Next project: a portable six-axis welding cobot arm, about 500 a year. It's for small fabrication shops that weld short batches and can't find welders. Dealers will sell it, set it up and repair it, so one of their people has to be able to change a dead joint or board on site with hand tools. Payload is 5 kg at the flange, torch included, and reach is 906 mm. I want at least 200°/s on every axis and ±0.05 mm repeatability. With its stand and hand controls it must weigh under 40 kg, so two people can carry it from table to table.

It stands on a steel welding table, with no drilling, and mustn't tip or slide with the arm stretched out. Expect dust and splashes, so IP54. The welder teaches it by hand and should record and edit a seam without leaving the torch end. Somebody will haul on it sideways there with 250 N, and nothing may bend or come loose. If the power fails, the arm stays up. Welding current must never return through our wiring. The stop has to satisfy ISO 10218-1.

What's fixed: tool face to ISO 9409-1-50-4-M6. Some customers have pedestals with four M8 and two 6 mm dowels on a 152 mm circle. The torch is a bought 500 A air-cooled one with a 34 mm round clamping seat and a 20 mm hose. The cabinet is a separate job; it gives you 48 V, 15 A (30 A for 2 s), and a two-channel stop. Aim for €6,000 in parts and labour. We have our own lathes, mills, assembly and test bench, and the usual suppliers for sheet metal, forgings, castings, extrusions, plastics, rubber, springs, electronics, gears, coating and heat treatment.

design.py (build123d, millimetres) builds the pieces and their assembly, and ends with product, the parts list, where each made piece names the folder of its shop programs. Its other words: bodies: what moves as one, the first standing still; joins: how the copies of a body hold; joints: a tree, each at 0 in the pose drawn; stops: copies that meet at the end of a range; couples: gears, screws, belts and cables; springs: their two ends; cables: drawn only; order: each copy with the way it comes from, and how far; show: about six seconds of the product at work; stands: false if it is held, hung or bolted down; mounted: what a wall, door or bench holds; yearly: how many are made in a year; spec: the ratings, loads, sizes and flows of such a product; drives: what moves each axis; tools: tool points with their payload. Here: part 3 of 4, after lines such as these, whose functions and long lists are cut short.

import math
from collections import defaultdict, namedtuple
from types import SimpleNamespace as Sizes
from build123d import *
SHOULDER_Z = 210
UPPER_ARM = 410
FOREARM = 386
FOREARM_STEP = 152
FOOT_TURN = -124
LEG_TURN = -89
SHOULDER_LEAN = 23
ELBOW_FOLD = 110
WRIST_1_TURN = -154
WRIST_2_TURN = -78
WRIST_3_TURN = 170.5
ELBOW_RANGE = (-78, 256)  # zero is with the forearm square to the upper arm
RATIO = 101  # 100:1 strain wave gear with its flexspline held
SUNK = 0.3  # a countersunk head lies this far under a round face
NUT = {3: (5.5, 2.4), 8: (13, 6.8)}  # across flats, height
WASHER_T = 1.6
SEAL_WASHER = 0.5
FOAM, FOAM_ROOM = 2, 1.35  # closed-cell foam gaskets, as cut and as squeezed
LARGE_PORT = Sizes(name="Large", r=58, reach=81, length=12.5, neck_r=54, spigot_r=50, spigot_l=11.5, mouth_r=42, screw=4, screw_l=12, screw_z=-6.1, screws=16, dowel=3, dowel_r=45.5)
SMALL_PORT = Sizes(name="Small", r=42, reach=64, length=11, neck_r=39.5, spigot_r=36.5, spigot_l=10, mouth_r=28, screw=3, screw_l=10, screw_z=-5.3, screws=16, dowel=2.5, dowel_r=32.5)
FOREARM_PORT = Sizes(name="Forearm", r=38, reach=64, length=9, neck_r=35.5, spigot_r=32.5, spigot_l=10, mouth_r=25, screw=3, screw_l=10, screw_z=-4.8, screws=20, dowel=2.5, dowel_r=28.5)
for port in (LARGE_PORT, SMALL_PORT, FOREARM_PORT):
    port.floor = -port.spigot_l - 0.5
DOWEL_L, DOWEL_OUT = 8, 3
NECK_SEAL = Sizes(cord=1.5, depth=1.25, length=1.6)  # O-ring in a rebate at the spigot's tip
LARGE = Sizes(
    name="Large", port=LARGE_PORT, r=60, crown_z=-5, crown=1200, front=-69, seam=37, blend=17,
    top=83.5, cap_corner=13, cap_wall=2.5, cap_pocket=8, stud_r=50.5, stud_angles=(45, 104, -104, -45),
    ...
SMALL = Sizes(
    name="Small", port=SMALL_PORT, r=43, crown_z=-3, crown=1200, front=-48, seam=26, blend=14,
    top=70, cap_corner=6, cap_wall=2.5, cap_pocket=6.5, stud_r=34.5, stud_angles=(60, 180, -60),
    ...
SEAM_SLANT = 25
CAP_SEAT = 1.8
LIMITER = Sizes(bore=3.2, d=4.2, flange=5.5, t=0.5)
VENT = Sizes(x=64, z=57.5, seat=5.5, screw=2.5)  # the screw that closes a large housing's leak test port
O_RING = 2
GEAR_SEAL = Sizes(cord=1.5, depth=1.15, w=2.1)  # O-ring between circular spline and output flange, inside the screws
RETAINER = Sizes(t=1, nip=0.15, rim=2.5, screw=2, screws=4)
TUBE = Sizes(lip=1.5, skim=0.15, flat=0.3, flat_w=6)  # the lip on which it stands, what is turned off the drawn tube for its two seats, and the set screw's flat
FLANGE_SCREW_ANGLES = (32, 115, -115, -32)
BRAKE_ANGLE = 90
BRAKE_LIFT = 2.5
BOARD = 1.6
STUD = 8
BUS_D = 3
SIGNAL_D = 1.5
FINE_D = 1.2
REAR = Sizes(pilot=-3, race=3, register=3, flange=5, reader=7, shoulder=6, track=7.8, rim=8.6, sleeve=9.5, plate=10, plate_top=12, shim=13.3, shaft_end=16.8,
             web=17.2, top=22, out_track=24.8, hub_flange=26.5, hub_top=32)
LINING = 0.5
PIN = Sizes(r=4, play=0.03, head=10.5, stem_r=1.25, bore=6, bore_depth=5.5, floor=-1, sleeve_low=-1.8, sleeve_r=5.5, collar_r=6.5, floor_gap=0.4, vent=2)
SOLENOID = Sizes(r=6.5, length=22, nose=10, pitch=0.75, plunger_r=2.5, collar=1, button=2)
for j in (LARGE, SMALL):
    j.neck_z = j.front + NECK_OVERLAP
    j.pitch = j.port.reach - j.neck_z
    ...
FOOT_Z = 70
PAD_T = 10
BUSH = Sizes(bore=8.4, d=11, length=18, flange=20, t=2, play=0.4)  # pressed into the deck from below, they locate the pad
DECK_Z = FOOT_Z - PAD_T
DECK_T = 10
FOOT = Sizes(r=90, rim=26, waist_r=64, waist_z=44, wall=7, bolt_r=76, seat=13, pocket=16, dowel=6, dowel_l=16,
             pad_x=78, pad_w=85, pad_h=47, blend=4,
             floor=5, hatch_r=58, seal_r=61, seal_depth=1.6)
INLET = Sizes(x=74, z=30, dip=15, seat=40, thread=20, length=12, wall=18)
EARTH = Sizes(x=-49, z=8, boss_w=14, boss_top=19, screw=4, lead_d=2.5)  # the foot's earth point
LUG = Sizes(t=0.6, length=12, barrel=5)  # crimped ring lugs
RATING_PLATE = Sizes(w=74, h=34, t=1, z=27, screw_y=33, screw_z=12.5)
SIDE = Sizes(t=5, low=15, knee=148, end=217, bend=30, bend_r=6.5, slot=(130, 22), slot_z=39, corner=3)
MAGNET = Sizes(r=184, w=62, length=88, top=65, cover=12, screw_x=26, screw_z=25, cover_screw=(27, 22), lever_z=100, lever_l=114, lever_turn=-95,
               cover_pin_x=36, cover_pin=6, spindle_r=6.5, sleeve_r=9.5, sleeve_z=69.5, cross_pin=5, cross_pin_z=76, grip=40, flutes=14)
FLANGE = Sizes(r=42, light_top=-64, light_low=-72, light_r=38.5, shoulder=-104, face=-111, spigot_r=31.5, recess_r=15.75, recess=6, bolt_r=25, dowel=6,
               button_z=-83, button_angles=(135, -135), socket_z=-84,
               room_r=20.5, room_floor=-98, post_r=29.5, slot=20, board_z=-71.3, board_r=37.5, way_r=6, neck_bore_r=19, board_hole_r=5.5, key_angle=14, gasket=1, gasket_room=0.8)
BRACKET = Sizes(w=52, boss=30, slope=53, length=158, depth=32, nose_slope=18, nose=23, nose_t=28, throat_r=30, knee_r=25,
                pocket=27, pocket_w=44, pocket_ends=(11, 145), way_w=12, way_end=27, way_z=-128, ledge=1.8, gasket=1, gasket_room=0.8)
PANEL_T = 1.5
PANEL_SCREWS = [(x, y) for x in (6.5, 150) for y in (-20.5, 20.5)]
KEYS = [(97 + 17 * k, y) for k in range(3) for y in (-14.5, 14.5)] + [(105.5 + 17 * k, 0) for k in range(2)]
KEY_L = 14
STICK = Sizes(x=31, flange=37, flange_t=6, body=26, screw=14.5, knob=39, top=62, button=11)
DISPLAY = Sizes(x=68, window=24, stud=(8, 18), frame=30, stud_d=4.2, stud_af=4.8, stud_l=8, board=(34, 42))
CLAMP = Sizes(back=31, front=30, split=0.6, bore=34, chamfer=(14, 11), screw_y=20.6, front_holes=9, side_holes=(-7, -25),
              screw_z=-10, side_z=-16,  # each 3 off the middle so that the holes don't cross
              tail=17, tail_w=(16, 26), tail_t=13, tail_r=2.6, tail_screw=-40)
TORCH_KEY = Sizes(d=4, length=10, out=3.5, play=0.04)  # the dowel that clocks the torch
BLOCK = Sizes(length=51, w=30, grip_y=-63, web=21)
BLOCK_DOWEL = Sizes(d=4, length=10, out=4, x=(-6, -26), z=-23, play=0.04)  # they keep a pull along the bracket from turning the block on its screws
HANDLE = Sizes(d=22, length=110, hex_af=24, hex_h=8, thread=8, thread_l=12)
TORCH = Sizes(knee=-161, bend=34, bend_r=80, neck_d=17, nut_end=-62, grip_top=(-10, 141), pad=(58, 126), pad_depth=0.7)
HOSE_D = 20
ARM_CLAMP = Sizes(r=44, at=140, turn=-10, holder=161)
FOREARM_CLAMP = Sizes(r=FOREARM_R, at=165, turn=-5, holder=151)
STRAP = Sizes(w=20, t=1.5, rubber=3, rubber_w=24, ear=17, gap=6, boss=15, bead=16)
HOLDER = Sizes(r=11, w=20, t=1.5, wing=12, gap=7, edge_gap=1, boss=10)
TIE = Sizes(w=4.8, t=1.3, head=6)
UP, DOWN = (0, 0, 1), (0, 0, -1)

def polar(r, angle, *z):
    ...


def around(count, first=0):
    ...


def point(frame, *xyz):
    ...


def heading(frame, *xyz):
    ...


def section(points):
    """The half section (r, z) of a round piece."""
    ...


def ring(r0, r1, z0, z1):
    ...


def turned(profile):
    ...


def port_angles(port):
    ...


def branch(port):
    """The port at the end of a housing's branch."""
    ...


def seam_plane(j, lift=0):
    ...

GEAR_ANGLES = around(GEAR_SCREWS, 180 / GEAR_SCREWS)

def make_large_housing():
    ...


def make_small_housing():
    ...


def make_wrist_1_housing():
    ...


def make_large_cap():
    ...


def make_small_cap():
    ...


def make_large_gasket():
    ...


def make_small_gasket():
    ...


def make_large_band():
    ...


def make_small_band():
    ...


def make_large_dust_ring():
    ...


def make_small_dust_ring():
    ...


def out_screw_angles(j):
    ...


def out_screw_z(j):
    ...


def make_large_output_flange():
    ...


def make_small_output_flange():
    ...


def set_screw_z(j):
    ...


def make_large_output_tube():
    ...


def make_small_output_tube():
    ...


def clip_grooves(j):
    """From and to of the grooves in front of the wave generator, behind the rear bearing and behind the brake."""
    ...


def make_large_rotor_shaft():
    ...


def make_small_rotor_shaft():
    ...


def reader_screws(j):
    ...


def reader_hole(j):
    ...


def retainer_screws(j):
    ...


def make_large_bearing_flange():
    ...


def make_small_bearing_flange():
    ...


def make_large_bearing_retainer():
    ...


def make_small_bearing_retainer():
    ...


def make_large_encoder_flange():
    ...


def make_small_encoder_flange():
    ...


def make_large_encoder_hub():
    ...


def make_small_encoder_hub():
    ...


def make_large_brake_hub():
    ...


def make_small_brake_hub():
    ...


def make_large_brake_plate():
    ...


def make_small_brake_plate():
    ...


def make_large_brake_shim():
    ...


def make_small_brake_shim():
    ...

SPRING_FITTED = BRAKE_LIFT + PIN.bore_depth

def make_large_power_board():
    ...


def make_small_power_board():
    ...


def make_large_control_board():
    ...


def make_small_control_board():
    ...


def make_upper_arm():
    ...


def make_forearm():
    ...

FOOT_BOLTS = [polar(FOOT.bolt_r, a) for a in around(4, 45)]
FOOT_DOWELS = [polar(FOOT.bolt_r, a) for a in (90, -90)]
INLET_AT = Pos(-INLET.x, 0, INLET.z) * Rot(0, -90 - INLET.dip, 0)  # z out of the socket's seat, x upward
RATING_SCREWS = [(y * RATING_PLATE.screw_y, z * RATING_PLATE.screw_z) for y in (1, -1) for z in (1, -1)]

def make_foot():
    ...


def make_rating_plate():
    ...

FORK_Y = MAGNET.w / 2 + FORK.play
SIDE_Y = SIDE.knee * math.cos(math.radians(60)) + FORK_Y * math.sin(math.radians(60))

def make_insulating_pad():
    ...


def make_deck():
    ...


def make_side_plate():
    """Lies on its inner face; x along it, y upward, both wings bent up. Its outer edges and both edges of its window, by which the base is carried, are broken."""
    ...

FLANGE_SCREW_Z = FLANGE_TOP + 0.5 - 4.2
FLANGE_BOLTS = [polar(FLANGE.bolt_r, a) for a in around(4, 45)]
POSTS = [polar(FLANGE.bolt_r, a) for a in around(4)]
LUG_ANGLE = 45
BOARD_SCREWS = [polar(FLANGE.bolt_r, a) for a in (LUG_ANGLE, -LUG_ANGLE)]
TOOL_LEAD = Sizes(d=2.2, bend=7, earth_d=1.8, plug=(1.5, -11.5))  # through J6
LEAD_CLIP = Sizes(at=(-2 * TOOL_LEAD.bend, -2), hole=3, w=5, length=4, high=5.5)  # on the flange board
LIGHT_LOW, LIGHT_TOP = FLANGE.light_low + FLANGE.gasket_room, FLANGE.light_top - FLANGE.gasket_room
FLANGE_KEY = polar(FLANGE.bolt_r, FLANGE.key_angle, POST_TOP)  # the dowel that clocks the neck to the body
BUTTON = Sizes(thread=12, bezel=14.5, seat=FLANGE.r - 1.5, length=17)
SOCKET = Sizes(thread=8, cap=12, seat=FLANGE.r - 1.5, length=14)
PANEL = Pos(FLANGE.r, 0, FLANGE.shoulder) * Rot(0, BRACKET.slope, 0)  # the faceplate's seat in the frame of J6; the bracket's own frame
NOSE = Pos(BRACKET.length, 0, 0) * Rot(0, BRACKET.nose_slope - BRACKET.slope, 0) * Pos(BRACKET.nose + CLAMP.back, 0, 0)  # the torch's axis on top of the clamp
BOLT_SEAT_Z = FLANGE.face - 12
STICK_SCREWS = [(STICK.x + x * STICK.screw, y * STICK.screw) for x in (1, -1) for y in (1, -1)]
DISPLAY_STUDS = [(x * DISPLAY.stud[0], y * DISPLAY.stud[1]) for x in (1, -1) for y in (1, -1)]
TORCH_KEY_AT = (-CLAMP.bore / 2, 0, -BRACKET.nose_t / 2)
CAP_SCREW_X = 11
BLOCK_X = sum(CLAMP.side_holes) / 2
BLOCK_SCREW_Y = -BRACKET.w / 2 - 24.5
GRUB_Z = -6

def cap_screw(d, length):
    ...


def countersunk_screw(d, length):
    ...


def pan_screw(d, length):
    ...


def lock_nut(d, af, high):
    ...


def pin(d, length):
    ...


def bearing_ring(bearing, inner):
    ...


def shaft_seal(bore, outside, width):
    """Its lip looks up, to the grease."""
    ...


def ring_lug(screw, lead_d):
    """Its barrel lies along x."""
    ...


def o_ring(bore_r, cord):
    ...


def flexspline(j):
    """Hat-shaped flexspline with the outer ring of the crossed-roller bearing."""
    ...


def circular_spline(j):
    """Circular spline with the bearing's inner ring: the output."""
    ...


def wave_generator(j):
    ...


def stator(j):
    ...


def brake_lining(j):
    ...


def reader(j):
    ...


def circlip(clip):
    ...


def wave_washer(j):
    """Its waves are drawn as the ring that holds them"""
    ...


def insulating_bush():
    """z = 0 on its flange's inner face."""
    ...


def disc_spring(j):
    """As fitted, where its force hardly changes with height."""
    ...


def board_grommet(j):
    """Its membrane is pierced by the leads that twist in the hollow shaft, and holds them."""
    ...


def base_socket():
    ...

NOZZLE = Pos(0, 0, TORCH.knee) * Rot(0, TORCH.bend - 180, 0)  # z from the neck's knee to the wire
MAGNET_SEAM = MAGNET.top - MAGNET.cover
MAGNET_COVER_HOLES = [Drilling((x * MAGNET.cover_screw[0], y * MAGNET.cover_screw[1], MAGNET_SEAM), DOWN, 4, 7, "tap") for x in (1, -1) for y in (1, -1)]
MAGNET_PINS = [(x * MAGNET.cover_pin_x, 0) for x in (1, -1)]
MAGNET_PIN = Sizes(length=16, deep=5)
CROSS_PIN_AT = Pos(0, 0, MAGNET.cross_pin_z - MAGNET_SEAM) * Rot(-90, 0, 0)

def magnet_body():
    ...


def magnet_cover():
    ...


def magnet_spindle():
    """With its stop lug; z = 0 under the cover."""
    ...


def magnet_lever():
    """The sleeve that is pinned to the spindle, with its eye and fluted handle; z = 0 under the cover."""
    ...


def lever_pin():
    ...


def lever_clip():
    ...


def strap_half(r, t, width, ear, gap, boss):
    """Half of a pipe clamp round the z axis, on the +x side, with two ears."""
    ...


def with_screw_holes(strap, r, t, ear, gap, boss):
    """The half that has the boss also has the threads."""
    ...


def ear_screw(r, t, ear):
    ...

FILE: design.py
def clamp_half(clamp, boss):
    """A bead stiffens the strap beside each ear."""
    r = clamp.r + STRAP.rubber
    span, ear = math.degrees(STRAP.bead / r), math.degrees(math.acos((STRAP.gap / 2 + STRAP.t) / (r + STRAP.t)))
    with BuildPart() as piece:
        add(strap_half(r, STRAP.t, STRAP.w, STRAP.ear, STRAP.gap, boss))
        for start in (-ear, ear - span):
            revolve(Rot(0, 0, start) * section([(r + 1, -2.5), (r + STRAP.t + 1.2, -0.8), (r + STRAP.t + 1.2, 0.8), (r + 1, 2.5)]), axis=Axis.Z, revolution_arc=span)
    return piece.part


def clamp_lining(clamp):
    inside, under, lip, half, edge = clamp.r - 0.3, clamp.r + STRAP.rubber, clamp.r + STRAP.rubber + STRAP.t, STRAP.w / 2, STRAP.rubber_w / 2
    side = [(inside, edge, 0.8), (lip + 1.5, edge, 0.8), (lip + 1.5, half - 2.5), (lip, half - 2.5), (lip, half), (under, half)]
    with BuildPart() as piece:
        revolve(section([*side, *((r, -z, *c) for r, z, *c in side[::-1])]), axis=Axis.Z)
        split(bisect_by=Plane.YZ.offset(STRAP.gap / 2 + STRAP.t + 5.5))
    return piece.part


def holder_half(boss):
    """Its ears are arched across, so that their edges nearly meet the other half's."""
    crown, edge, t, half = HOLDER.gap / 2, HOLDER.edge_gap / 2, HOLDER.t + 0.5, HOLDER.w / 2
    arch = [(edge, -half), (crown, -half / 2 - 0.5), (crown, half / 2 + 0.5), (edge, half)]
    with BuildPart() as piece:
        extrude(section([*arch, (2 * HOLDER.r, half), (2 * HOLDER.r, -half)]), amount=2 * HOLDER.r, both=True)
        Cylinder(HOLDER.r + HOLDER.t, HOLDER.w, mode=Mode.INTERSECT)
        extrude(section([*arch, *((x + t, z) for x, z in arch[::-1])]), amount=HOLDER.r + HOLDER.t + HOLDER.wing, both=True)
        Hole(HOLDER.r)
    return with_screw_holes(piece.part, HOLDER.r, HOLDER.t, HOLDER.wing, HOLDER.gap, boss)


def cable_tie():
    with BuildPart() as piece:
        with BuildSketch():
            Circle(HOLDER.r + TIE.t)
            with Locations((-HOLDER.r - TIE.head / 2, 0)):
                RectangleRounded(TIE.head, TIE.head, 1)
            Circle(HOLDER.r, mode=Mode.SUBTRACT)
        extrude(amount=TIE.w / 2, both=True)
    return piece.part


def hose_plug():
    """Euro connector and its bend sleeve."""
    return turned([(0, 0), (HOSE_D / 2 + 1.5, 0), (16, 70), (21, 70, 2), (21, 105), (25, 105, 2), (25, 130, 2), (0, 130)])


# ================================================================ where everything stands
def next_joint(j):
    """From a housing to the joint that is plugged into its branch."""
    return Pos(j.pitch, 0, 0) * Rot(0, 90, 0)


BASE = Rot(0, 0, LEG_TURN)
FOOT_AT = Pos(0, 0, FOOT_Z) * Rot(0, 0, FOOT_TURN)
# Each joint has two frames on its axis: H turns with its housing, O with its output
O1 = Pos(0, 0, SHOULDER_Z) * Rot(0, 0, FOOT_TURN)
H1 = Pos(0, 0, SHOULDER_Z) * Rot(0, 0, -90)
O2 = H1 * next_joint(LARGE)
H2 = O2 * Rot(0, 0, 180 - SHOULDER_LEAN)
H3 = H2 * Pos(UPPER_ARM, 0, 0) * Rot(0, 0, 180)
O3 = H3 * Rot(0, 0, ELBOW_FOLD - 180)
H4 = O3 * Pos(FOREARM, 0, -FOREARM_STEP) * Rot(0, 180, 0)
O4 = H4 * Rot(0, 0, WRIST_1_TURN)
H5 = O4 * next_joint(SMALL).inverse()
O5 = H5 * Rot(0, 0, WRIST_2_TURN)
H6 = O5 * next_joint(SMALL).inverse()
O6 = H6 * Rot(0, 0, WRIST_3_TURN)
UPPER_ARM_AT = H2 * branch(LARGE_PORT)
BRACKET_AT = O6 * PANEL
NOSE_AT = BRACKET_AT * NOSE
ARM_CLAMP_AT = UPPER_ARM_AT * Pos(0, 0, ARM_CLAMP.at) * Rot(0, 0, -90 + ARM_CLAMP.turn)
FOREARM_CLAMP_AT = O3 * Pos(FOREARM_CLAMP.at, 0, -FOREARM_STEP) * Rot(0, 90, 0) * Rot(0, 0, -90 + FOREARM_CLAMP.turn)

Axle = namedtuple("Axle", "name j port housing H O carrier output speed")
AXLES = (Axle("J1", LARGE, LARGE_PORT, "Large housing", H1, O1, "shoulder", "base", 225),
         Axle("J2", LARGE, LARGE_PORT, "Large housing", H2, O2, "upper arm", "shoulder", 225),
         Axle("J3", LARGE, LARGE_PORT, "Large housing", H3, O3, "upper arm", "forearm", 250),
         Axle("J4", SMALL, FOREARM_PORT, "Wrist 1 housing", H4, O4, "forearm", "wrist 1", 250),
         Axle("J5", SMALL, SMALL_PORT, "Small housing", H5, O5, "wrist 1", "wrist 2", 250),
         Axle("J6", SMALL, SMALL_PORT, "Small housing", H6, O6, "wrist 2", "tool", 250))
LINKS = ("base", "shoulder", "upper arm", "forearm", "wrist 1", "wrist 2", "tool")

places, bodies = defaultdict(list), defaultdict(list, base=[])
joins, joints, stops, couples, springs, drives, cables, order = [], [], [], [], [], [], [], []


def put(piece, body, *spots):
    """Places copies of a piece on a body, and gives their names."""
    places[piece] += spots
    names = [f"{piece}-{k + 1}" for k in range(len(places[piece]) - len(spots), len(places[piece]))]
    bodies[body] += names
    return names


def step(names, frame, way, travel):
    return {"put": names, "from": heading(frame, *way), "travel": travel}


def group(name, steps, frame, way, travel):
    return [{"group": name, "steps": steps}, step(["@" + name], frame, way, travel)]


def join(a, b, how):
    joins.append([a[0], b[0], how])


def facing(at, way):
    """A screw's place: its head looks that way."""
    return Location(Plane(at, z_dir=way))


def fasten(piece, body, spots, travel):
    """Screws that all come from one side."""
    return step(put(piece, body, *spots), spots[0], UP, travel)


def build_joint(axle):
    """One joint module, from the bare housing to the last screw."""
    name, j, _, housing_piece, H, O, carrier, output, speed = axle
    size, deck, rotor, brake, clutch = j.name, H * Pos(0, 0, j.deck), name + " rotor", name + " brake pin", name + " brake plate"
    races = (H * Pos(0, 0, j.race_z), deck * Pos(0, 0, j.rear_race_z))
    brake_at = deck * Pos(polar(j.brake_r, BRAKE_ANGLE, 0))
    solenoid_at, control_at = brake_at * Pos(0, 0, REAR.top), H * Pos(0, 0, j.control_z)

    case = put(housing_piece, carrier, H)
    seal = put(f"{size} shaft seal", carrier, H * Pos(0, 0, j.seal_z) * Rot(180, 0, 0))
    outer = put(f"{size} bearing outer ring", carrier, *races)
    inner = put(f"{size} bearing inner ring", rotor, *races)
    coils = put(f"{size} stator", carrier, H)
    shaft = put(f"{size} rotor shaft", rotor, H)
    magnets = put(f"{size} magnet rotor", rotor, H)
    preload = put(f"{size} bearing wave washer", carrier, H * Pos(0, 0, j.washer_z))
    bearing_plate = put(f"{size} bearing flange", carrier, deck)
    retainer_at = races[1] * Pos(0, 0, -RETAINER.t)
    retainer = put(f"{size} bearing retainer", carrier, retainer_at)
    race_clip = put(f"{size} bearing circlip", rotor, deck * Pos(0, 0, REAR.race))
    sleeve = put("Brake sleeve", carrier, brake_at)
    spring = put("Brake spring", carrier, brake_at * Pos(0, 0, PIN.floor))
    stop_pin = put("Brake pin", brake, brake_at * Pos(0, 0, PIN.floor + BRAKE_LIFT))
    brake_seat, track = put(f"{size} brake hub", rotor, deck), put(f"{size} motor encoder ring", rotor, deck)
    star = put(f"{size} brake plate", clutch, deck * Pos(0, 0, REAR.plate))
    linings = put(f"{size} brake lining", clutch, *(deck * Pos(0, 0, z) for z in (REAR.plate - LINING, REAR.plate_top)))
    shim = put(f"{size} brake shim", rotor, deck * Pos(0, 0, REAR.plate_top + LINING))
    disc = put(f"{size} disc spring", rotor, deck * Pos(0, 0, REAR.shim))
    clip, front_clip = put(f"{size} circlip", rotor, deck * Pos(0, 0, j.clip_z)), put(f"{size} circlip", rotor, H * Pos(0, 0, clip_grooves(j)[0][0]))
    encoder_plate = put(f"{size} encoder flange", carrier, deck)
    coil = put("Brake solenoid", carrier, solenoid_at)
    core = put("Solenoid plunger", brake, solenoid_at)
    flex = put(f"{size} flexspline", carrier, H)
    spline = put(f"{size} circular spline", output, O)
    generator = put(f"{size} wave generator", rotor, H)
    flange = put(f"{size} output flange", output, O)
    gear_seal = put(f"{size} gear O-ring", output, O * Pos(0, 0, j.gear_face - GEAR_SEAL.depth / 2))
    tube = put(f"{size} output tube", output, O)
    nose_seal = put(f"{size} nose seal", output, O * Pos(0, 0, j.nose_seal_z))
    output_seal = put(f"{size} output seal", carrier, H * Pos(0, 0, j.gear_flange - j.port.screw - j.output_seal[2]))  # it stops on the reducer screws' heads
    out_deck = O * Pos(0, 0, j.deck)
    hub = put(f"{size} encoder hub", output, out_deck)
    out_track = put(f"{size} output encoder ring", output, out_deck)
    tail_inner = put(f"{size} tail bearing inner ring", output, out_deck * Pos(0, 0, j.tail_race_z))
    tail_outer = put(f"{size} tail bearing outer ring", carrier, deck * Pos(0, 0, j.tail_race_z))

    def read_head(piece, z):
        spots = [deck * Pos(*p, z + REAR.reader - REAR.flange) for p in reader_screws(j)]
        return [step(put(f"{size} {piece}", carrier, deck * Pos(0, 0, z)), H, UP, 20), fasten("Reader screw", carrier, spots, 20)]

    def on_circle(piece, angles, z):
        return fasten(piece, carrier, [H * Pos(polar(j.stud_r, a, z)) for a in angles], 50)

    # The rear bearing is clamped in its flange first, and both are pressed on the shaft by their inner rings. The shaft seal follows from the gear's side, over a fitting sleeve
    rear_bearing = [{"put": bearing_plate}, step(sleeve, H, UP, 20), step([outer[1], inner[1]], H, DOWN, 20), step(retainer, H, DOWN, 10),
                    fasten("Retainer screw", carrier, [retainer_at * facing((*p, 0), DOWN) for p in retainer_screws(j)], 15)]
    on_shaft = [{"put": shaft}, step(magnets, H, UP, 60), step([outer[0], inner[0]], H, DOWN, 60), *group(f"{name} bearing flange", rear_bearing, H, UP, 40), step(race_clip, H, UP, 30),
                *read_head("motor encoder reader", REAR.flange)]
    steps = [{"put": case}, step(coils, H, UP, 90), step(preload, H, UP, 90), *group(f"{name} rotor", on_shaft, H, UP, 140),
             step(spring, H, UP, 50), step(stop_pin, H, UP, 50),
             *group(f"{name} brake hub", [{"put": brake_seat}, step(track, H, DOWN, 20)], H, UP, 50),
             *group(f"{name} lined plate", [{"put": star}, step(linings[:1], H, DOWN, 10), step(linings[1:], H, UP, 10)], H, UP, 50),
             step(shim, H, UP, 50), step(disc, H, UP, 50), step(clip, H, UP, 50),
             *group(f"{name} encoder flange", [{"put": encoder_plate}, *read_head("output encoder reader", REAR.top)], H, UP, 60),
             on_circle("Flange stack screw", FLANGE_SCREW_ANGLES, j.deck + REAR.top),
             step(seal, H, DOWN, 60), step(flex + spline + generator, H, DOWN, 70), step(front_clip, H, DOWN, 20),
             fasten(f"{size} reducer screw", carrier, [H * facing(polar(j.gear_screw_r, a, j.gear_flange), DOWN) for a in GEAR_ANGLES], 70), step(output_seal, H, DOWN, 40),
             *group(f"{name} output", [{"put": flange}, step(gear_seal, H, UP, 20), step(nose_seal, H, UP, 20), step(tube, H, UP, 20)], H, DOWN, 140),
             fasten(f"{size} output screw", output, [O * facing(polar(j.out_screw_r, a, out_screw_z(j)), DOWN) for a in out_screw_angles(j)], 40),
             *group(f"{name} encoder hub", [{"put": hub}, step(out_track, H, DOWN, 20), step(tail_outer + tail_inner, H, DOWN, 20)], H, UP, 40),
             fasten("Hub set screw", output, [out_deck * facing((TUBE.flat - j.tube_seat_r - 5, 0, set_screw_z(j) - j.deck), (-1, 0, 0))], 10), step(coil + core, H, UP, 40),
             on_circle("Cap post", j.stud_angles, j.deck + REAR.top),
             on_circle("Board stud", j.board_angles, j.power_z - STUD), step(put(f"{size} power board", carrier, H * Pos(0, 0, j.power_z)), H, UP, 40),
             on_circle("Board stud", j.board_angles, j.power_z + BOARD),
             *group(f"{name} control board", [{"put": put(f"{size} control board", carrier, control_at)}, fasten(f"{size} board grommet", carrier, [control_at], 10)], H, UP, 40),
             on_circle("Board screw", j.board_angles, j.control_z + BOARD)]
    if j is LARGE:
        steps += [fasten("Test port seal", carrier, [H * Pos(VENT.x, 0, VENT.z)], 30), fasten("Test port screw", carrier, [H * Pos(VENT.x, 0, VENT.z + SEAL_WASHER)], 30)]
    for pair in ((seal, case), (output_seal, case), (nose_seal, flange), (inner, shaft), (inner[1:], shaft), (tail_inner, hub), (sleeve, bearing_plate)):
        join(*pair, "press")
    for pair in ((coils, case), (magnets, shaft), (tube, flange), (out_track, hub), (track, brake_seat), (linings, star), (linings[1:], star)):
        join(*pair, "glue")
    join(clip, shaft, "snap")
    join(front_clip, shaft, "snap")

    parent, child = sorted((carrier, output), key=LINKS.index)
    at, axis = point(H, 0, 0, j.gear_face), heading(H, *DOWN)
    # Each axis's own travel; the controller stops it sooner where a link would meet the base or another link, or the welding hose would run out
    limits = [end - (90 - ELBOW_FOLD) for end in ELBOW_RANGE] if name == "J3" else [-360, 360]
    joints.extend([{"name": brake, "type": "slide", "on": carrier, "moves": brake, "at": point(brake_at, 0, 0, REAR.flange), "axis": heading(H, *DOWN), "range": [0, BRAKE_LIFT]},
                   {"name": name, "type": "hinge", "on": parent, "moves": child, "at": at, "axis": axis, "range": limits, "after": {brake: BRAKE_LIFT}},
                   {"name": rotor, "type": "hinge", "on": carrier, "moves": rotor, "at": point(H, 0, 0, j.race_z), "axis": axis},
                   {"name": clutch, "type": "hinge", "on": rotor, "moves": clutch, "at": point(deck, 0, 0, REAR.plate + 1), "axis": axis, "after": {brake: BRAKE_LIFT}, "holds_by": shim + linings[1:]}])
    stops.extend({"joint": brake, "at": end, "between": core + coil} for end in (0, BRAKE_LIFT))
    springs.append({"copy": spring[0], "from": [carrier, point(brake_at, 0, 0, PIN.floor)], "to": [brake, point(brake_at, 0, 0, PIN.floor + SPRING_FITTED)]})
    # The flexspline's oval, its teeth and the bearings' rolling elements are not drawn
    couples.append({"follows": rotor, "drive": name, "ratio": RATIO if child == output else -RATIO, "between": generator + (spline if child == output else flex), "unit": True})
    drives.append({"joint": name, "by": coils + magnets, "rated": j.rated, "peak": j.peak, "speed": speed, "brake": True})
    return [{"group": name, "steps": steps}]


def prepare_neck(port, frame, body, owner, dust_ring):
    """Dowel, O-ring and dust ring go on a neck before the spigot goes in."""
    dowel = put("Large dowel" if port is LARGE_PORT else "Small dowel", body, frame * Pos(0, port.dowel_r, port.floor + DOWEL_OUT - DOWEL_L))
    join(dowel, [owner], "press")
    seal = fasten(f"{port.name} neck O-ring", body, [frame * Pos(0, 0, (port.floor - port.spigot_l + NECK_SEAL.length) / 2)], 20)
    return [step(dowel, frame, UP, 15), seal, *([step(put(dust_ring, body, frame), frame, UP, 20)] if dust_ring else [])]


def close_neck(port, frame, body, band):
    """Radial screws, and the band that is stretched over them."""
    piece, seat = "Large neck screw" if port is LARGE_PORT else "Small neck screw", port.neck_r - SUNK
    return [*(fasten(piece, body, [frame * facing(polar(seat, a, port.screw_z), polar(1, a, 0))], 20) for a in port_angles(port)),
            {"put": put(band, body, frame), "in_place": "opened"}]  # a closed ring, parked on the housing first and then rolled over


def build_base():
    deck = put("Deck", "base", BASE * Pos(0, 0, DECK_Z - DECK_T))
    order.append({"put": deck})
    for angle in around(3, 60):
        frame = BASE * Rot(0, 0, angle) * Location(Plane((SIDE_Y, 0, SIDE.low), x_dir=(0, 1, 0), z_dir=(1, 0, 0)))
        side = put("Side plate", "base", frame)
        order.append(step(side, BASE, DOWN, 50))
        join(side, deck, "weld")  # TIG seams above and below, dressed flush under the pad
    for k, angle in enumerate(around(3)):
        frame, lever = BASE * Rot(0, 0, angle) * Pos(MAGNET.r, 0, 0), f"lever {k + 1}"
        seam = frame * Pos(0, 0, MAGNET_SEAM)
        turn = seam * Rot(0, 0, MAGNET.lever_turn)
        body, cover, pins = put("Magnet body", "base", frame), put("Magnet cover", "base", seam), put("Magnet cover pin", "base", *(seam * Pos(*p, -MAGNET_PIN.deep) for p in MAGNET_PINS))
        spindle = put("Magnet spindle", lever, turn)
        handle = put("Magnet lever", lever, turn) + put("Lever pin", lever, turn * CROSS_PIN_AT) + put("Lever clip", lever, turn * CROSS_PIN_AT * Pos(0, 0, MAGNET.sleeve_r))
        screws = fasten("Magnet cover screw", "base", [seam * Pos(*h.at[:2], MAGNET.cover - 4.5) for h in MAGNET_COVER_HOLES], 20)
        order.extend(group(f"magnet {k + 1}", [{"put": body + cover + pins + spindle + handle}, screws], frame, (1, 0, 0), 90))
        for side in (1, -1):
            seats = [frame * facing((x, side * (FORK_Y + SIDE.t), MAGNET.screw_z), (0, side, 0)) for x in (-MAGNET.screw_x, MAGNET.screw_x)]
            order.extend([fasten("Magnet washer", "base", seats, 10), fasten("Magnet screw", "base", [s * Pos(0, 0, WASHER_T) for s in seats], 20)])
        joints.append({"name": lever, "type": "hinge", "on": "base", "moves": lever, "at": point(seam, 0, 0, 8), "axis": UP, "range": [0, 180], "holds_by": spindle + cover})
        stops.extend({"joint": lever, "at": end, "between": spindle + cover} for end in (0, 180))

    foot = put("Foot", "base", FOOT_AT)
    dowels = put("Foot dowel", "base", *(FOOT_AT * Pos(*p, -FOOT.dowel_l / 2) for p in FOOT_DOWELS))
    joins.extend([dowel, foot[0], "press"] for dowel in dowels)
    plate_at = FOOT_AT * Location(Plane((FOOT.pad_x, 0, RATING_PLATE.z), x_dir=(0, 1, 0), z_dir=(1, 0, 0)))
    earth_at = FOOT_AT * Pos(EARTH.x, 0, EARTH.z) * Rot(180, 0, 0)
    steps = [{"put": foot}, step(dowels, FOOT_AT, DOWN, 20), fasten("Rating plate", "base", [plate_at], 10),
             fasten("Rating plate screw", "base", [plate_at * Pos(*p, RATING_PLATE.t) for p in RATING_SCREWS], 15),
             fasten("Base socket", "base", [FOOT_AT * INLET_AT], 25),
             fasten("Foot earth lug", "base", [earth_at], 15), fasten("Earth screw", "base", [earth_at * Pos(0, 0, LUG.t)], 15)]
    bushes = put("Insulating bush", "base", *(FOOT_AT * Pos(*p, -PAD_T - DECK_T) for p in FOOT_BOLTS))
    joins.extend([bush, deck[0], "press"] for bush in bushes)
    under = [FOOT_AT * facing((*p, -PAD_T - DECK_T - BUSH.t), DOWN) for p in FOOT_BOLTS]
    order.extend([step(bushes, BASE, DOWN, 25), fasten("Insulating pad", "base", [BASE * Pos(0, 0, DECK_Z)], 20),
                  fasten("Foot O-ring", "base", [FOOT_AT * Pos(0, 0, FOOT.seal_depth / 2)], 20), *group("foot", steps, FOOT_AT, UP, 60),
                  fasten("Foot bolt", "base", [FOOT_AT * Pos(*p, FOOT.seat) for p in FOOT_BOLTS], 60),
                  fasten("Foot washer", "base", under, 15), fasten("Foot nut", "base", [seat * Pos(0, 0, WASHER_T) for seat in under], 15)])

def build_tool_flange():
    cup, neck = put("Flange body", "tool", O6), put("Flange neck", "tool", O6)
    key = put("Small dowel", "tool", O6 * Pos(FLANGE_KEY) * Pos(0, 0, DOWEL_OUT - DOWEL_L))
    join(key, cup, "press")
    lower, upper = (O6 * Pos(0, 0, z - (FLANGE.gasket - FLANGE.gasket_room) / 2) for z in (FLANGE.light_low, LIGHT_TOP))
    top = O6 * Pos(0, 0, FLANGE.board_z + BOARD)
    card, clip = put("Flange board", "tool", O6 * Pos(0, 0, FLANGE.board_z)), put("Lead clip", "tool", top * Pos(LEAD_CLIP.at))
    join(clip, card, "snap")
    steps = [{"put": cup}, step(key, O6, UP, 15), fasten("Tool grommet", "tool", [O6], 45)]
    steps += [fasten("Flange button", "tool", [O6 * facing(polar(BUTTON.seat, a, FLANGE.button_z), polar(1, a, 0))], 25) for a in FLANGE.button_angles]
    steps += [fasten("Tool socket", "tool", [O6 * facing((SOCKET.seat, 0, FLANGE.socket_z), (1, 0, 0))], 25),
              *group("flange board", [{"put": card}, step(clip, O6, UP, 10)], O6, UP, 20),
              fasten("Flange earth lug", "tool", [top * Pos(BOARD_SCREWS[0]) * Rot(0, 0, LUG_ANGLE + 180)], 20),
              fasten("Flange board screw", "tool", [top * Pos(*p, lift) for p, lift in zip(BOARD_SCREWS, (LUG.t, 0))], 20),
              fasten("Light ring gasket", "tool", [lower], 20), fasten("Light ring", "tool", [O6], 20), fasten("Light ring gasket", "tool", [upper], 20),
              step(neck, O6, UP, 20), fasten("Flange screw", "tool", [O6 * Pos(*p, FLANGE_SCREW_Z) for p in POSTS], 30)]
    return steps


def build_arm():
    ports = [axle.O * Pos(0, 0, axle.j.neck_z) for axle in AXLES]
    modules = [build_joint(axle) for axle in AXLES]
    ring_of, band_of = (lambda j: f"{j.name} dust ring"), (lambda j: f"{j.name} band")

    def plug_in(k, owner):
        """The joint comes down into a neck that stands."""
        axle = AXLES[k]
        order.extend([*prepare_neck(axle.j.port, ports[k], axle.output, owner, ring_of(axle.j)), *modules[k], step(["@" + axle.name], ports[k], UP, 30),
                      *close_neck(axle.j.port, ports[k], axle.output, band_of(axle.j))])

    def slip_on(name, steps, port, frame, body, owner, dust_ring, band):
        """A neck, made ready aside, goes over a spigot that stands."""
        order.extend([*group(name, steps + prepare_neck(port, frame, body, owner, dust_ring), frame, DOWN, 30), *close_neck(port, frame, body, band)])

    plug_in(0, "Foot-1")
    plug_in(1, "Large housing-1")
    order.extend([*prepare_neck(LARGE_PORT, UPPER_ARM_AT, "upper arm", "Large housing-2", ring_of(LARGE)), fasten("Upper arm", "upper arm", [UPPER_ARM_AT], 30),
                  *close_neck(LARGE_PORT, UPPER_ARM_AT, "upper arm", "Upper arm band")])
    slip_on("J3", modules[2][0]["steps"], LARGE_PORT, H3 * branch(LARGE_PORT), "upper arm", "Large housing-3", ring_of(LARGE), "Upper arm band")
    slip_on("forearm", [{"put": put("Forearm", "forearm", O3)}], LARGE_PORT, ports[2], "forearm", "Forearm-1", ring_of(LARGE), band_of(LARGE))
    slip_on("J4", modules[3][0]["steps"], FOREARM_PORT, H4 * branch(FOREARM_PORT), "forearm", "Wrist 1 housing-1", None, "Forearm band")
    for k in (4, 5):
        slip_on(AXLES[k].name, modules[k][0]["steps"], SMALL_PORT, ports[k - 1], AXLES[k].carrier, f"Small housing-{k - 3}", ring_of(SMALL), band_of(SMALL))
    slip_on("tool flange", build_tool_flange(), SMALL_PORT, ports[5], "tool", "Flange neck-1", ring_of(SMALL), band_of(SMALL))
    for axle in AXLES:
        j, H = axle.j, axle.H
        posts = [H * Pos(polar(j.stud_r, a, j.cap_seat_z)) for a in j.stud_angles]
        seats = [post * Pos(0, 0, CAP_SEAT + LIMITER.t) for post in posts]
        cover, limiters = put(f"{j.name} cap", axle.carrier, H), put("Cap limiter", axle.carrier, *posts)
        joins.extend([limiter, cover[0], "press"] for limiter in limiters)
        foam = put(f"{j.name} gasket", axle.carrier, H * Location(seam_plane(j, (FOAM_ROOM - FOAM) / 2)) * Pos(FOAM_ROOM / 2 * math.tan(math.radians(SEAM_SLANT)), 0, 0))
        join(foam, [f"{axle.housing}-{places[axle.housing].index(H) + 1}"], "glue")  # self-adhesive
        order.extend([step(foam, H, UP, 80),
                      *group(f"{axle.name} cap", [{"put": cover}, step(limiters, H, UP, 20)], H, UP, 80),
                      fasten("Cap screw seal", axle.carrier, seats, 20), fasten("Cap screw", axle.carrier, [seat * Pos(0, 0, SEAL_WASHER) for seat in seats], 25)])


def build_bracket():
    top, display_at = BRACKET_AT * Pos(0, 0, PANEL_T), BRACKET_AT * Pos(DISPLAY.x, 0, 0)
    stick_at, under = top * Pos(STICK.x, 0, 0), display_at * Pos(0, 0, -DISPLAY.stud_l - BOARD)
    dowel = put("Tool dowel", "tool", O6 * Pos(-FLANGE.bolt_r, 0, FLANGE.face - 6))
    join(dowel, ["Flange body-1"], "press")
    gasket_at = O6 * Pos(0, 0, FLANGE.face - (BRACKET.gasket + BRACKET.gasket_room) / 2)
    order.extend([step(dowel, O6, DOWN, 15), *group("bracket", [{"put": put("Bracket", "tool", BRACKET_AT)}, fasten("Bracket gasket", "tool", [gasket_at], 20)], O6, DOWN, 30),
                  fasten("Bracket screw", "tool", [O6 * facing((*p, BOLT_SEAT_Z), DOWN) for p in FLANGE_BOLTS], 45)])

    plate, studs = put("Faceplate", "tool", BRACKET_AT), put("Display stud", "tool", *(display_at * Pos(*p, 0) for p in DISPLAY_STUDS))
    card, screen = put("Handle board", "tool", under), put("Display", "tool", display_at)
    joins.extend([s, plate[0], "press"] for s in studs)
    join(screen, card, "solder")
    foam = put("Faceplate gasket", "tool", BRACKET_AT * Pos(0, 0, -(FOAM + FOAM_ROOM) / 2))
    join(foam, plate, "glue")  # self-adhesive
    stick = put("Joystick base", "tool", stick_at) + put("Joystick bellows", "tool", stick_at * Pos(0, 0, STICK.flange_t)) + put("Joystick shaft", "tool", stick_at) + put("Joystick knob", "tool", stick_at)
    steps = [{"put": plate}, step(studs, top, UP, 15), step(foam, top, DOWN, 15), fasten("Key", "tool", [top * Pos(*p, 0) for p in KEYS], 20),
             fasten("Key nut", "tool", [BRACKET_AT * Pos(*p, 0) * Rot(180, 0, 0) for p in KEYS], 20), step(stick, top, UP, 30),
             fasten("Joystick screw", "tool", [top * Pos(*p, STICK.flange_t) for p in STICK_SCREWS], 15),
             fasten("Joystick nut", "tool", [BRACKET_AT * Pos(*p, 0) * Rot(180, 0, 0) for p in STICK_SCREWS], 25),
             *group("display", [{"put": card}, step(screen, top, UP, 10)], top, DOWN, 20),
             fasten("Handle board screw", "tool", [under * facing((*p, 0), DOWN) for p in DISPLAY_STUDS], 15)]
    order.extend([*group("panel", steps, top, UP, 25), fasten("Faceplate screw", "tool", [top * Pos(*p, 0) for p in PANEL_SCREWS], 10)])

    saddle, jaw = put("Clamp saddle", "tool", NOSE_AT), put("Clamp cap", "tool", NOSE_AT)
    torch = put("Torch grip", "tool", NOSE_AT) + put("Torch neck", "tool", NOSE_AT) + [n for piece in ("Torch collar", "Gas nozzle", "Contact tip") for n in put(piece, "tool", NOSE_AT * NOZZLE)]
    join(jaw, torch, "clamp")
    join(saddle, torch, "clamp")
    key = put("Torch key", "tool", NOSE_AT * facing(TORCH_KEY_AT, (1, 0, 0)) * Pos(0, 0, TORCH_KEY.out - TORCH_KEY.length))
    join(key, saddle, "press")
    block = put("Handle block", "tool", NOSE_AT)
    dowels = put("Handle block dowel", "tool", *(NOSE_AT * facing((x, -BRACKET.w / 2, BLOCK_DOWEL.z), (0, 1, 0)) * Pos(0, 0, BLOCK_DOWEL.out - BLOCK_DOWEL.length) for x in BLOCK_DOWEL.x))
    joins.extend([d, block[0], "press"] for d in dowels)
    order.extend([*group("saddle", [{"put": saddle}, step(key, NOSE_AT, (1, 0, 0), 15)], NOSE_AT, UP, 20), fasten("Release screw", "tool", [NOSE_AT * Pos(CLAMP.tail_screw, 0, -6.2)], 30),
                  *group("handle block", [{"put": block}, step(dowels, NOSE_AT, (0, 1, 0), 15)], NOSE_AT, (0, -1, 0), 20),
                  fasten("Handle block screw", "tool", [NOSE_AT * facing((x, BLOCK_SCREW_Y, CLAMP.side_z), (0, -1, 0)) for x in CLAMP.side_holes], 60),
                  fasten("Drag handle", "tool", [NOSE_AT * Pos(BLOCK_X, BLOCK.grip_y, 0)], 20),
                  fasten("Handle set screw", "tool", [NOSE_AT * facing((BLOCK_X, BLOCK.grip_y - HANDLE.thread / 2 - 8, GRUB_Z), (0, -1, 0))], 15),
                  step(torch, NOSE_AT, (1, 0, 0), 50), step(jaw, NOSE_AT, (1, 0, 0), 30),
                  fasten("Clamp screw", "tool", [NOSE_AT * facing((CAP_SCREW_X, y * CLAMP.screw_y, CLAMP.screw_z), (1, 0, 0)) for y in (1, -1)], 45)])


def holder_at(frame, clamp):
    """The hose holder's boss looks back along the rod."""
    return frame * Pos(clamp.holder, 0, 0) * Rot(0, 0, 180)


def build_stand_off(name, clamp, frame, body, link):
    back, strap_r, holder = frame * Rot(0, 0, 180), clamp.r + STRAP.rubber, holder_at(frame, clamp)
    halves = [put(f"{name} clamp {half}", body, at) + put(f"{name} clamp lining", body, at) for half, at in (("boss half", frame), ("plain half", back))]
    for half in halves:
        join(half[1:], [link], "clamp")
    ears = lambda at, r, t, ear, gap: [at * facing((-gap / 2 - t - 0.5, y * ear_screw(r, t, ear), 0), (-1, 0, 0)) for y in (1, -1)]
    boss_end = strap_r + STRAP.t + STRAP.boss
    cradle, top, sleeve = put("Hose holder base", body, holder), put("Hose holder top", body, holder * Rot(0, 0, 180)), put("Hose sleeve", body, holder)
    ties = put("Cable tie", body, *(holder * Pos(0, 0, side * (HOLDER.w + TIE.w) / 2) for side in (1, -1)))
    order.extend([step(halves[0], frame, (1, 0, 0), 60), step(halves[1], back, (1, 0, 0), 60),
                  fasten("Pipe clamp screw", body, ears(frame, strap_r, STRAP.t, STRAP.ear, STRAP.gap), 90),
                  fasten(f"{name} rod", body, [frame * facing((clamp.holder - HOLDER.r - HOLDER.t, 0, 0), (1, 0, 0))], 25),
                  fasten("Rod nut", body, [frame * facing((boss_end, 0, 0), (1, 0, 0))], 90),
                  step(cradle, frame, (1, 0, 0), 20), {"put": sleeve, "in_place": "wound"}, step(top, frame, (1, 0, 0), 20),
                  fasten("Hose holder screw", body, ears(holder, HOLDER.r, HOLDER.t, HOLDER.wing, HOLDER.gap), 30), {"put": ties, "in_place": "tied"}])
    join(top, sleeve, "clamp")
    joins.extend([tie, sleeve[0], "tie"] for tie in ties)


def rod_length(clamp):
    return clamp.holder - HOLDER.r - HOLDER.t - clamp.r - STRAP.rubber - STRAP.t


build_base()
build_arm()
build_bracket()
build_stand_off("Upper arm", ARM_CLAMP, ARM_CLAMP_AT, "upper arm", "Upper arm-1")
build_stand_off("Forearm", FOREARM_CLAMP, FOREARM_CLAMP_AT, "forearm", "Forearm-1")


# ================================================================ cables except for the welding hose
BEND = 3.3  # bend radius in cable diameters
PLUG_Z = 4.2  # height of a plug's wires above its board
FINE_PLUG = Sizes(z=3, length=2)  # the same for a 1 mm pitch plug, and how far it stands out of its socket
HANDLE_LEAD_D = 3
JOYSTICK_PLUG_X, KEY_PLUG_X = -13, 8  # under the handle board
FLANGE_PLUGS = Sizes(tool=0, handle=80, buttons=(120, 155), rise_r=3.3)  # their leads come up through the flange board's middle
READER_PLUGS = ((-1, 180), (1, 100))  # side in the hole and heading, of the motor's and the output's read head
# side: of the hollow shaft; the angles: where its two sockets lie; plug: how far that stands out of its socket
Lead = namedtuple("Lead", "side d shaft_angle branch_angle plug")
BUS_LEAD = Lead(1, BUS_D, 160, 150, 6)


def power_lead(j):
    return Lead(-1, j.power_d, -145, -145, 7)


WRIST_LEAD = power_lead(SMALL)._replace(shaft_angle=45)  # from the fused socket of J3's board


def station(body, frame, at, way):
    return [body, point(frame, *at), heading(frame, *way)]


def backward(stations):
    return [[body, at, tuple(-v for v in way)] for body, at, way in reversed(stations)]


def quarter(body, frame, start, first, second, r):
    """A quarter turn from one heading to another."""
    start, first, second = Vector(start), Vector(first), Vector(second)
    return [station(body, frame, start + first * (r * s) + second * (r * (1 - c)), first * c + second * s) for c, s in (polar(1, t) for t in (0, 45, 90))]


def lay(d, finish, *parts):
    cables.append({"d": d, "finish": finish, "through": [s for part in parts for s in part]})


def onward(at, angle, length):
    return tuple(a + b for a, b in zip(at, polar(length, angle)))


def into_plug(body, frame, at, z, angle, d, plug):
    """A lead that rises at that place bends over into a socket at that height."""
    r, way = BEND * d, polar(1, angle, 0)
    return [*quarter(body, frame, (*at, z - r), UP, way, r), station(body, frame, (*onward(at, angle, r + plug + 1), z), way)]


def in_tube(j, lead):
    return 0, lead.side * j.tube_r / 3


def shaft_plug(j, lead):
    """Where the lead that goes down the hollow shaft leaves its plug."""
    return onward(in_tube(j, lead), lead.shaft_angle, BEND * lead.d)


def drop(j, lead, at_seam=False):
    """Where a lead passes the motor on its way to the branch; at the seam it keeps clear of the gasket."""
    x = j.stator_r + j.sleeve + j.power_d / 2 + 0.2
    return min(x, j.room_r - 2 - j.power_d / 2) if at_seam else x, lead.side * 2.6


def shaft_mouth(j, lead):
    """A socket's mouth, and the heading into it."""
    return onward(shaft_plug(j, lead), lead.shaft_angle, lead.plug), lead.shaft_angle


def branch_mouth(j, lead):
    return onward(drop(j, lead, True), lead.branch_angle, BEND * lead.d + lead.plug), lead.branch_angle


def shaft_leg(axle, lead):
    j, at = axle.j, in_tube(axle.j, lead)
    return [*backward(into_plug(axle.carrier, axle.H, at, j.control_z + BOARD + PLUG_Z, lead.shaft_angle, lead.d, lead.plug)),
            station(axle.carrier, axle.H, (*at, j.deck + REAR.web), DOWN), station(axle.output, axle.O, (*at, j.tube_z + 4), DOWN)]


def branch_leg(axle, lead):
    j, r = axle.j, BEND * lead.d
    return [*backward(into_plug(axle.carrier, axle.H, drop(j, lead, True), j.control_z + BOARD + PLUG_Z, lead.branch_angle, lead.d, lead.plug)),
            *quarter(axle.carrier, axle.H, (*drop(j, lead), r + max(0, j.floor + j.power_d / 2)), DOWN, (1, 0, 0), r)]


def motor_leads(j):
    """Place, heading and plug's length: three cores with ring lugs on the large motor, one lead with a plug on the small."""
    if j is SMALL:
        return [((j.way_x + 2, 0), -128, 7)]
    return [((j.way_x + 3, y), angle, 2) for y, angle in ((2.7, 90), (-2.7, -90), (0, 180))]


def motor_mouths(j):
    return [(onward(at, angle, BEND * j.motor_lead_d + plug), angle) for at, angle, plug in motor_leads(j)]


def motor_terminals(j):
    return [onward(*mouth, 4) for mouth in motor_mouths(j)]


def reader_rise(j, side):
    x, y = reader_hole(j)
    return x + side, y - 1


def brake_plug(j):
    """The mouth of the socket beside the solenoid."""
    return onward(polar(j.brake_r, BRAKE_ANGLE), 180, SOLENOID.r + 4)


def tool_loop():
    """Below J6 the lead lies in a slack loop, and a clip takes its twist and pull off the plug."""
    r, top, (plug_x, plug_y) = TOOL_LEAD.bend, FLANGE.board_z + BOARD, TOOL_LEAD.plug
    start, clip_z, plug_z = SMALL.tube_z - TUBE.lip, top + LEAD_CLIP.high, top + FINE_PLUG.z
    fall = start - r - clip_z
    loop = [station("tool", O6, (*onward((-r, r), a, r), clip_z + fall * (1 + polar(1, a)[0]) / 2), polar(r, a + 90, -fall / 2 * polar(1, a)[1])) for a in (45, 90, 135, 180)]
    return [*quarter("tool", O6, (0, 0, start), DOWN, (0, 1, 0), r), *loop, *quarter("tool", O6, (-2 * r, plug_y + r, clip_z), (0, -1, 0), (1, 0, 0), r),
            station("tool", O6, (plug_x + 2, plug_y, plug_z), (1, 0, 0))]


def lay_cables():
    J1, J2, J3, J4, J5, J6 = AXLES
    for large, wrist, small, finish in ((power_lead(LARGE), WRIST_LEAD, power_lead(SMALL), "red rubber"), (BUS_LEAD, BUS_LEAD, BUS_LEAD, "blue plastic")):
        y = large.side * 3
        lay(large.d, finish, [station("base", FOOT_AT * INLET_AT, (0, y, -INLET.length), DOWN)], quarter("base", FOOT_AT, (-20, y, INLET.z + 7), (1, 0, 0), UP, 20), backward(shaft_leg(J1, large)))
        lay(large.d, finish, branch_leg(J1, large), backward(shaft_leg(J2, large)))
        lay(large.d, finish, branch_leg(J2, large), [station("upper arm", H2, (UPPER_ARM / 2, 0, 3 * y), (1, 0, 0))], backward(branch_leg(J3, large)))
        lay(small.d, finish, shaft_leg(J3, wrist), quarter("forearm", O3, (0, y, 60 - FOREARM_STEP), DOWN, (1, 0, 0), 60), backward(branch_leg(J4, small)))
        lay(small.d, finish, shaft_leg(J4, small), backward(branch_leg(J5, small)))
        lay(small.d, finish, shaft_leg(J5, small), backward(branch_leg(J6, small)))
    lay(TOOL_LEAD.d, "blue plastic", shaft_leg(J6, BUS_LEAD)[:-1], tool_loop())

    # Earth: from the base socket to the foot, and from J6's board to the tool flange
    top, r = FLANGE.board_z + BOARD, BEND * TOOL_LEAD.earth_d
    z = top + TOOL_LEAD.earth_d / 2 + 0.4
    lay(TOOL_LEAD.earth_d, "#9bc53d plastic", shaft_leg(J6, power_lead(SMALL))[:-1], quarter("tool", O6, (0, -2.5, z + r), DOWN, polar(1, LUG_ANGLE + 10, 0), r),
        [station("tool", O6, polar(FLANGE.bolt_r - LUG.length, LUG_ANGLE, z), polar(1, LUG_ANGLE, 0))])
    x, z, r = EARTH.x + LUG.length, EARTH.z - EARTH.lead_d / 2 - 0.4, 9
    lay(EARTH.lead_d, "#9bc53d plastic", [station("base", FOOT_AT * INLET_AT, (-7, 0, -INLET.length), DOWN)], quarter("base", FOOT_AT, (x + 4, 0, z + 2 * r), (1, 0, 0), DOWN, r),
        quarter("base", FOOT_AT, (x + 4 + r, 0, z + r), DOWN, (-1, 0, 0), r)[1:], [station("base", FOOT_AT, (x, 0, z), (-1, 0, 0))])

    for axle in AXLES:
        j, H, body = axle.j, axle.H, axle.carrier
        r, plug_z = BEND * FINE_D, j.control_z + BOARD + FINE_PLUG.z
        for at, angle, plug in motor_leads(j):
            lay(j.motor_lead_d, "black rubber", [station(body, H, (*at, j.stack[1] + j.winding), UP)], into_plug(body, H, at, j.power_z + BOARD + PLUG_Z, angle, j.motor_lead_d, plug))
        for (side, angle), z in zip(READER_PLUGS, (REAR.flange + 1, REAR.top + 1)):
            x, y = reader_rise(j, side)
            lay(FINE_D, "white plastic", quarter(body, H, (x, -j.reader_r, j.deck + z), (0, -1, 0), UP, -y - j.reader_r), into_plug(body, H, (x, y), plug_z, angle, FINE_D, FINE_PLUG.length))
        x, y = brake_plug(j)
        lay(FINE_D, "yellow plastic", [station(body, H, (at, y, plug_z - 1), (-1, 0, 0)) for at in (-SOLENOID.r, x - 1)])

    r, plug_z = BEND * SIGNAL_D, top + FINE_PLUG.z
    sources = [*((a, FLANGE.button_z, BUTTON, plug) for a, plug in zip(FLANGE.button_angles, FLANGE_PLUGS.buttons)), (0, FLANGE.socket_z, SOCKET, FLANGE_PLUGS.tool)]
    for angle, z, part, plug_angle in sources:
        rise, inward = polar(FLANGE_PLUGS.rise_r, plug_angle), polar(-1, angle, 0)
        way = (Vector(rise) - Vector(polar(FLANGE.room_r - 6, angle))).normalized()
        lay(SIGNAL_D, "white plastic", [station("tool", O6, polar(at, angle, z), inward) for at in (part.seat - part.length, FLANGE.room_r - 2)],
            quarter("tool", O6, Vector(*rise, z) - way * r, way, UP, r), into_plug("tool", O6, rise, plug_z, plug_angle, SIGNAL_D, FINE_PLUG.length))
    under = -DISPLAY.stud_l - BOARD
    lay(HANDLE_LEAD_D, "black rubber", backward(into_plug("tool", O6, (0, 0), plug_z, FLANGE_PLUGS.handle, HANDLE_LEAD_D, 0.5)),
        quarter("tool", O6, (0, 0, BRACKET.way_z + 13.5), DOWN, (1, 0, 0), 10),
        [station("tool", O6, (25, 0, BRACKET.way_z + 3.5), (1, 0, 0)), station("tool", BRACKET_AT, (15, 0, -21.5), (1, 0, 0))],
        quarter("tool", BRACKET_AT, (DISPLAY.x - 12, 0, under - 12), (1, 0, 0), UP, 12))
    lay(SIGNAL_D, "white plastic", [station("tool", BRACKET_AT, (STICK.x + STICK.body / 2, 0, under - 6), (1, 0, 0))], quarter("tool", BRACKET_AT, (DISPLAY.x + JOYSTICK_PLUG_X - 6, 0, under - 6), (1, 0, 0), UP, 6))
    for k, (x, y) in enumerate(sorted(KEYS, key=lambda key: key[::-1])):
        depth, end_y = -KEY_L + PANEL_T - 4 - (x - KEYS[0][0]) / 8, (k - 3.5) * 1.25
        lay(1, "white plastic", [station("tool", BRACKET_AT, (x, y, PANEL_T - KEY_L), DOWN)], quarter("tool", BRACKET_AT, (x, y, depth + 3.5), DOWN, (-1, 0, 0), 3.5),
            quarter("tool", BRACKET_AT, (DISPLAY.x + KEY_PLUG_X + 3.5, end_y, depth), (-1, 0, 0), UP, 3.5), [station("tool", BRACKET_AT, (DISPLAY.x + KEY_PLUG_X, end_y, under), UP)])

    # The welding hose, from the torch over the wrist and through both holders to its plug behind the base
    world = Location()
    slack = lambda body, *pairs: [station(body, world, at, way) for at, way in pairs]
    through = lambda body, frame, way: [station(body, frame, (0, 0, way * z), (0, 0, way)) for z in (-HOLDER.w / 2, HOLDER.w / 2)]
    lay(HOSE_D, "#2b2b2d rubber", [station("tool", NOSE_AT, (TORCH.grip_top[0], 0, TORCH.grip_top[1]), UP)],
        slack("tool", ((-514, -78, 733), (1, -0.75, 0)), ((-404, -155, 671), (1, -0.45, -0.55))),
        slack("wrist 1", ((-250, -175, 604), (1, 0.05, -0.05))),
        slack("forearm", ((-125, -90, 672), (1, 1.05, 1))),
        through("forearm", holder_at(FOREARM_CLAMP_AT, FOREARM_CLAMP), -1),
        slack("forearm", ((175, -25, 687), (1, -0.2, -0.48))),
        slack("upper arm", ((289, -122, 525), (0.06, -0.5, -1))),
        through("upper arm", holder_at(ARM_CLAMP_AT, ARM_CLAMP), -1),
        slack("shoulder", ((198, -70, 222), (0.03, 1, -0.5))),
        slack("base", ((214, 150, 125), (0, 1, -0.4))), [station("base", HOSE_PLUG_AT, (0, 0, 0), UP)])


HOSE_PLUG_AT = facing((230, 420, 25), (0, 1, 0))
order.append(fasten("Hose plug", "base", [HOSE_PLUG_AT], 20))
lay_cables()


# ================================================================ assembly
def copies(piece, shape):
    return [at * shape for at in places[piece]]


if __name__ == "__main__":
    assembly = Compound(children=[
        *copies("Deck", make_deck()),  # Deck
        *copies("Side plate", make_side_plate()),  # Side plate
        *copies("Magnet body", magnet_body()),  # Magnet body
        *copies("Magnet cover", magnet_cover()),  # Magnet cover
        *copies("Magnet lever", magnet_lever()),  # Magnet lever
        *copies("Magnet cover pin", pin(MAGNET.cover_pin, MAGNET_PIN.length)),  # Magnet cover pin
        *copies("Magnet spindle", magnet_spindle()),  # Magnet spindle
        *copies("Lever pin", lever_pin()),  # Lever pin
        *copies("Lever clip", lever_clip()),  # Lever clip
        *copies("Magnet cover screw", cap_screw(4, 12)),  # Magnet cover screw
        *copies("Magnet screw", cap_screw(6, 16)),  # Magnet screw
        *copies("Magnet washer", turned(ring(3.2, 6, 0, WASHER_T))),  # Magnet washer
        *copies("Insulating pad", make_insulating_pad()),  # Insulating pad
        *copies("Insulating bush", insulating_bush()),  # Insulating bush
        *copies("Foot", make_foot()),  # Foot
        *copies("Rating plate", make_rating_plate()),  # Rating plate
        *copies("Rating plate screw", pan_screw(3, 6)),  # Rating plate screw
        *copies("Foot dowel", pin(FOOT.dowel, FOOT.dowel_l)),  # Foot dowel
        *copies("Foot bolt", cap_screw(8, 50)),  # Foot bolt
        *copies("Foot washer", turned(ring(4.2, 8, 0, WASHER_T))),  # Foot washer
        *copies("Foot nut", lock_nut(8, *NUT[8])),  # Foot nut
        *copies("Foot O-ring", o_ring(FOOT.seal_r - O_RING, O_RING)),  # Foot O-ring
        *copies("Base socket", base_socket()),  # Base socket
        *copies("Foot earth lug", ring_lug(EARTH.screw, EARTH.lead_d)),  # Foot earth lug
        *copies("Earth screw", cap_screw(EARTH.screw, 6)),  # Earth screw
        *copies("Large housing", make_large_housing()),  # Large housing
        *copies("Small housing", make_small_housing()),  # Small housing
        *copies("Wrist 1 housing", make_wrist_1_housing()),  # Wrist 1 housing
        *copies("Upper arm", make_upper_arm()),  # Upper arm
        *copies("Forearm", make_forearm()),  # Forearm
        *copies("Large cap", make_large_cap()),  # Large cap
        *copies("Large gasket", make_large_gasket()),  # Large gasket
        *copies("Large band", make_large_band()),  # Large band
        *copies("Large dust ring", make_large_dust_ring()),  # Large dust ring
        *copies("Large output flange", make_large_output_flange()),  # Large output flange
        *copies("Large output tube", make_large_output_tube()),  # Large output tube
        *copies("Large rotor shaft", make_large_rotor_shaft()),  # Large rotor shaft
        *copies("Large bearing flange", make_large_bearing_flange()),  # Large bearing flange
        *copies("Large bearing retainer", make_large_bearing_retainer()),  # Large bearing retainer
        *copies("Large encoder flange", make_large_encoder_flange()),  # Large encoder flange
        *copies("Large encoder hub", make_large_encoder_hub()),  # Large encoder hub
        *copies("Large brake hub", make_large_brake_hub()),  # Large brake hub
        *copies("Large brake plate", make_large_brake_plate()),  # Large brake plate
        *copies("Large brake shim", make_large_brake_shim()),  # Large brake shim
        *copies("Large brake lining", brake_lining(LARGE)),  # Large brake lining
        *copies("Large power board", make_large_power_board()),  # Large power board

        *copies("Large control board", make_large_control_board()),  # Large control board
        *copies("Large flexspline", flexspline(LARGE)),  # Large flexspline
        *copies("Large circular spline", circular_spline(LARGE)),  # Large circular spline
        *copies("Large wave generator", wave_generator(LARGE)),  # Large wave generator
        *copies("Large stator", stator(LARGE)),  # Large stator
        *copies("Large magnet rotor", turned(ring(LARGE.rotor_bore_r, LARGE.magnet_r, *LARGE.stack))),  # Large magnet rotor
        *copies("Large bearing inner ring", bearing_ring(LARGE.bearing, True)),  # Large bearing inner ring
        *copies("Large bearing outer ring", bearing_ring(LARGE.bearing, False)),  # Large bearing outer ring
        *copies("Large tail bearing inner ring", bearing_ring(LARGE.tail_bearing, True)),  # Large tail bearing inner ring
        *copies("Large tail bearing outer ring", bearing_ring(LARGE.tail_bearing, False)),  # Large tail bearing outer ring
        *copies("Large bearing wave washer", wave_washer(LARGE)),  # Large bearing wave washer
        *copies("Large disc spring", disc_spring(LARGE)),  # Large disc spring
        *copies("Large board grommet", board_grommet(LARGE)),  # Large board grommet
        *copies("Large circlip", circlip(LARGE.clip)),  # Large circlip
        *copies("Large bearing circlip", circlip(LARGE.race_clip)),  # Large bearing circlip
        *copies("Large gear O-ring", o_ring(LARGE.gear_seal_r, GEAR_SEAL.cord)),  # Large gear O-ring
        *copies("Large shaft seal", shaft_seal(*LARGE.seal)),  # Large shaft seal
        *copies("Large nose seal", shaft_seal(*LARGE.nose_seal)),  # Large nose seal
        *copies("Large output seal", shaft_seal(*LARGE.output_seal)),  # Large output seal
        *copies("Large motor encoder ring", turned(ring(LARGE.track_bore_r, LARGE.track_r, REAR.track, REAR.rim))),  # Large motor encoder ring
        *copies("Large output encoder ring", turned(ring(LARGE.out_track_bore_r, LARGE.track_r, REAR.out_track, REAR.hub_flange))),  # Large output encoder ring
        *copies("Large motor encoder reader", reader(LARGE)),  # Large motor encoder reader
        *copies("Large output encoder reader", reader(LARGE)),  # Large output encoder reader
        *copies("Large reducer screw", cap_screw(4, 30)),  # Large reducer screw
        *copies("Large output screw", cap_screw(4, 16)),  # Large output screw
        *copies("Large neck screw", countersunk_screw(LARGE_PORT.screw, LARGE_PORT.screw_l)),  # Large neck screw
        *copies("Large dowel", pin(LARGE_PORT.dowel, DOWEL_L)),  # Large dowel
        *copies("Small cap", make_small_cap()),  # Small cap
        *copies("Small gasket", make_small_gasket()),  # Small gasket
        *copies("Small band", make_small_band()),  # Small band
        *copies("Small dust ring", make_small_dust_ring()),  # Small dust ring
        *copies("Small output flange", make_small_output_flange()),  # Small output flange
        *copies("Small output tube", make_small_output_tube()),  # Small output tube
        *copies("Small rotor shaft", make_small_rotor_shaft()),  # Small rotor shaft
        *copies("Small bearing flange", make_small_bearing_flange()),  # Small bearing flange
        *copies("Small bearing retainer", make_small_bearing_retainer()),  # Small bearing retainer
        *copies("Small encoder flange", make_small_encoder_flange()),  # Small encoder flange
        *copies("Small encoder hub", make_small_encoder_hub()),  # Small encoder hub
        *copies("Small brake hub", make_small_brake_hub()),  # Small brake hub
        *copies("Small brake plate", make_small_brake_plate()),  # Small brake plate
        *copies("Small brake shim", make_small_brake_shim()),  # Small brake shim
        *copies("Small brake lining", brake_lining(SMALL)),  # Small brake lining
        *copies("Small power board", make_small_power_board()),  # Small power board
        *copies("Small control board", make_small_control_board()),  # Small control board
        *copies("Small flexspline", flexspline(SMALL)),  # Small flexspline
        *copies("Small circular spline", circular_spline(SMALL)),  # Small circular spline
        *copies("Small wave generator", wave_generator(SMALL)),  # Small wave generator
        *copies("Small stator", stator(SMALL)),  # Small stator
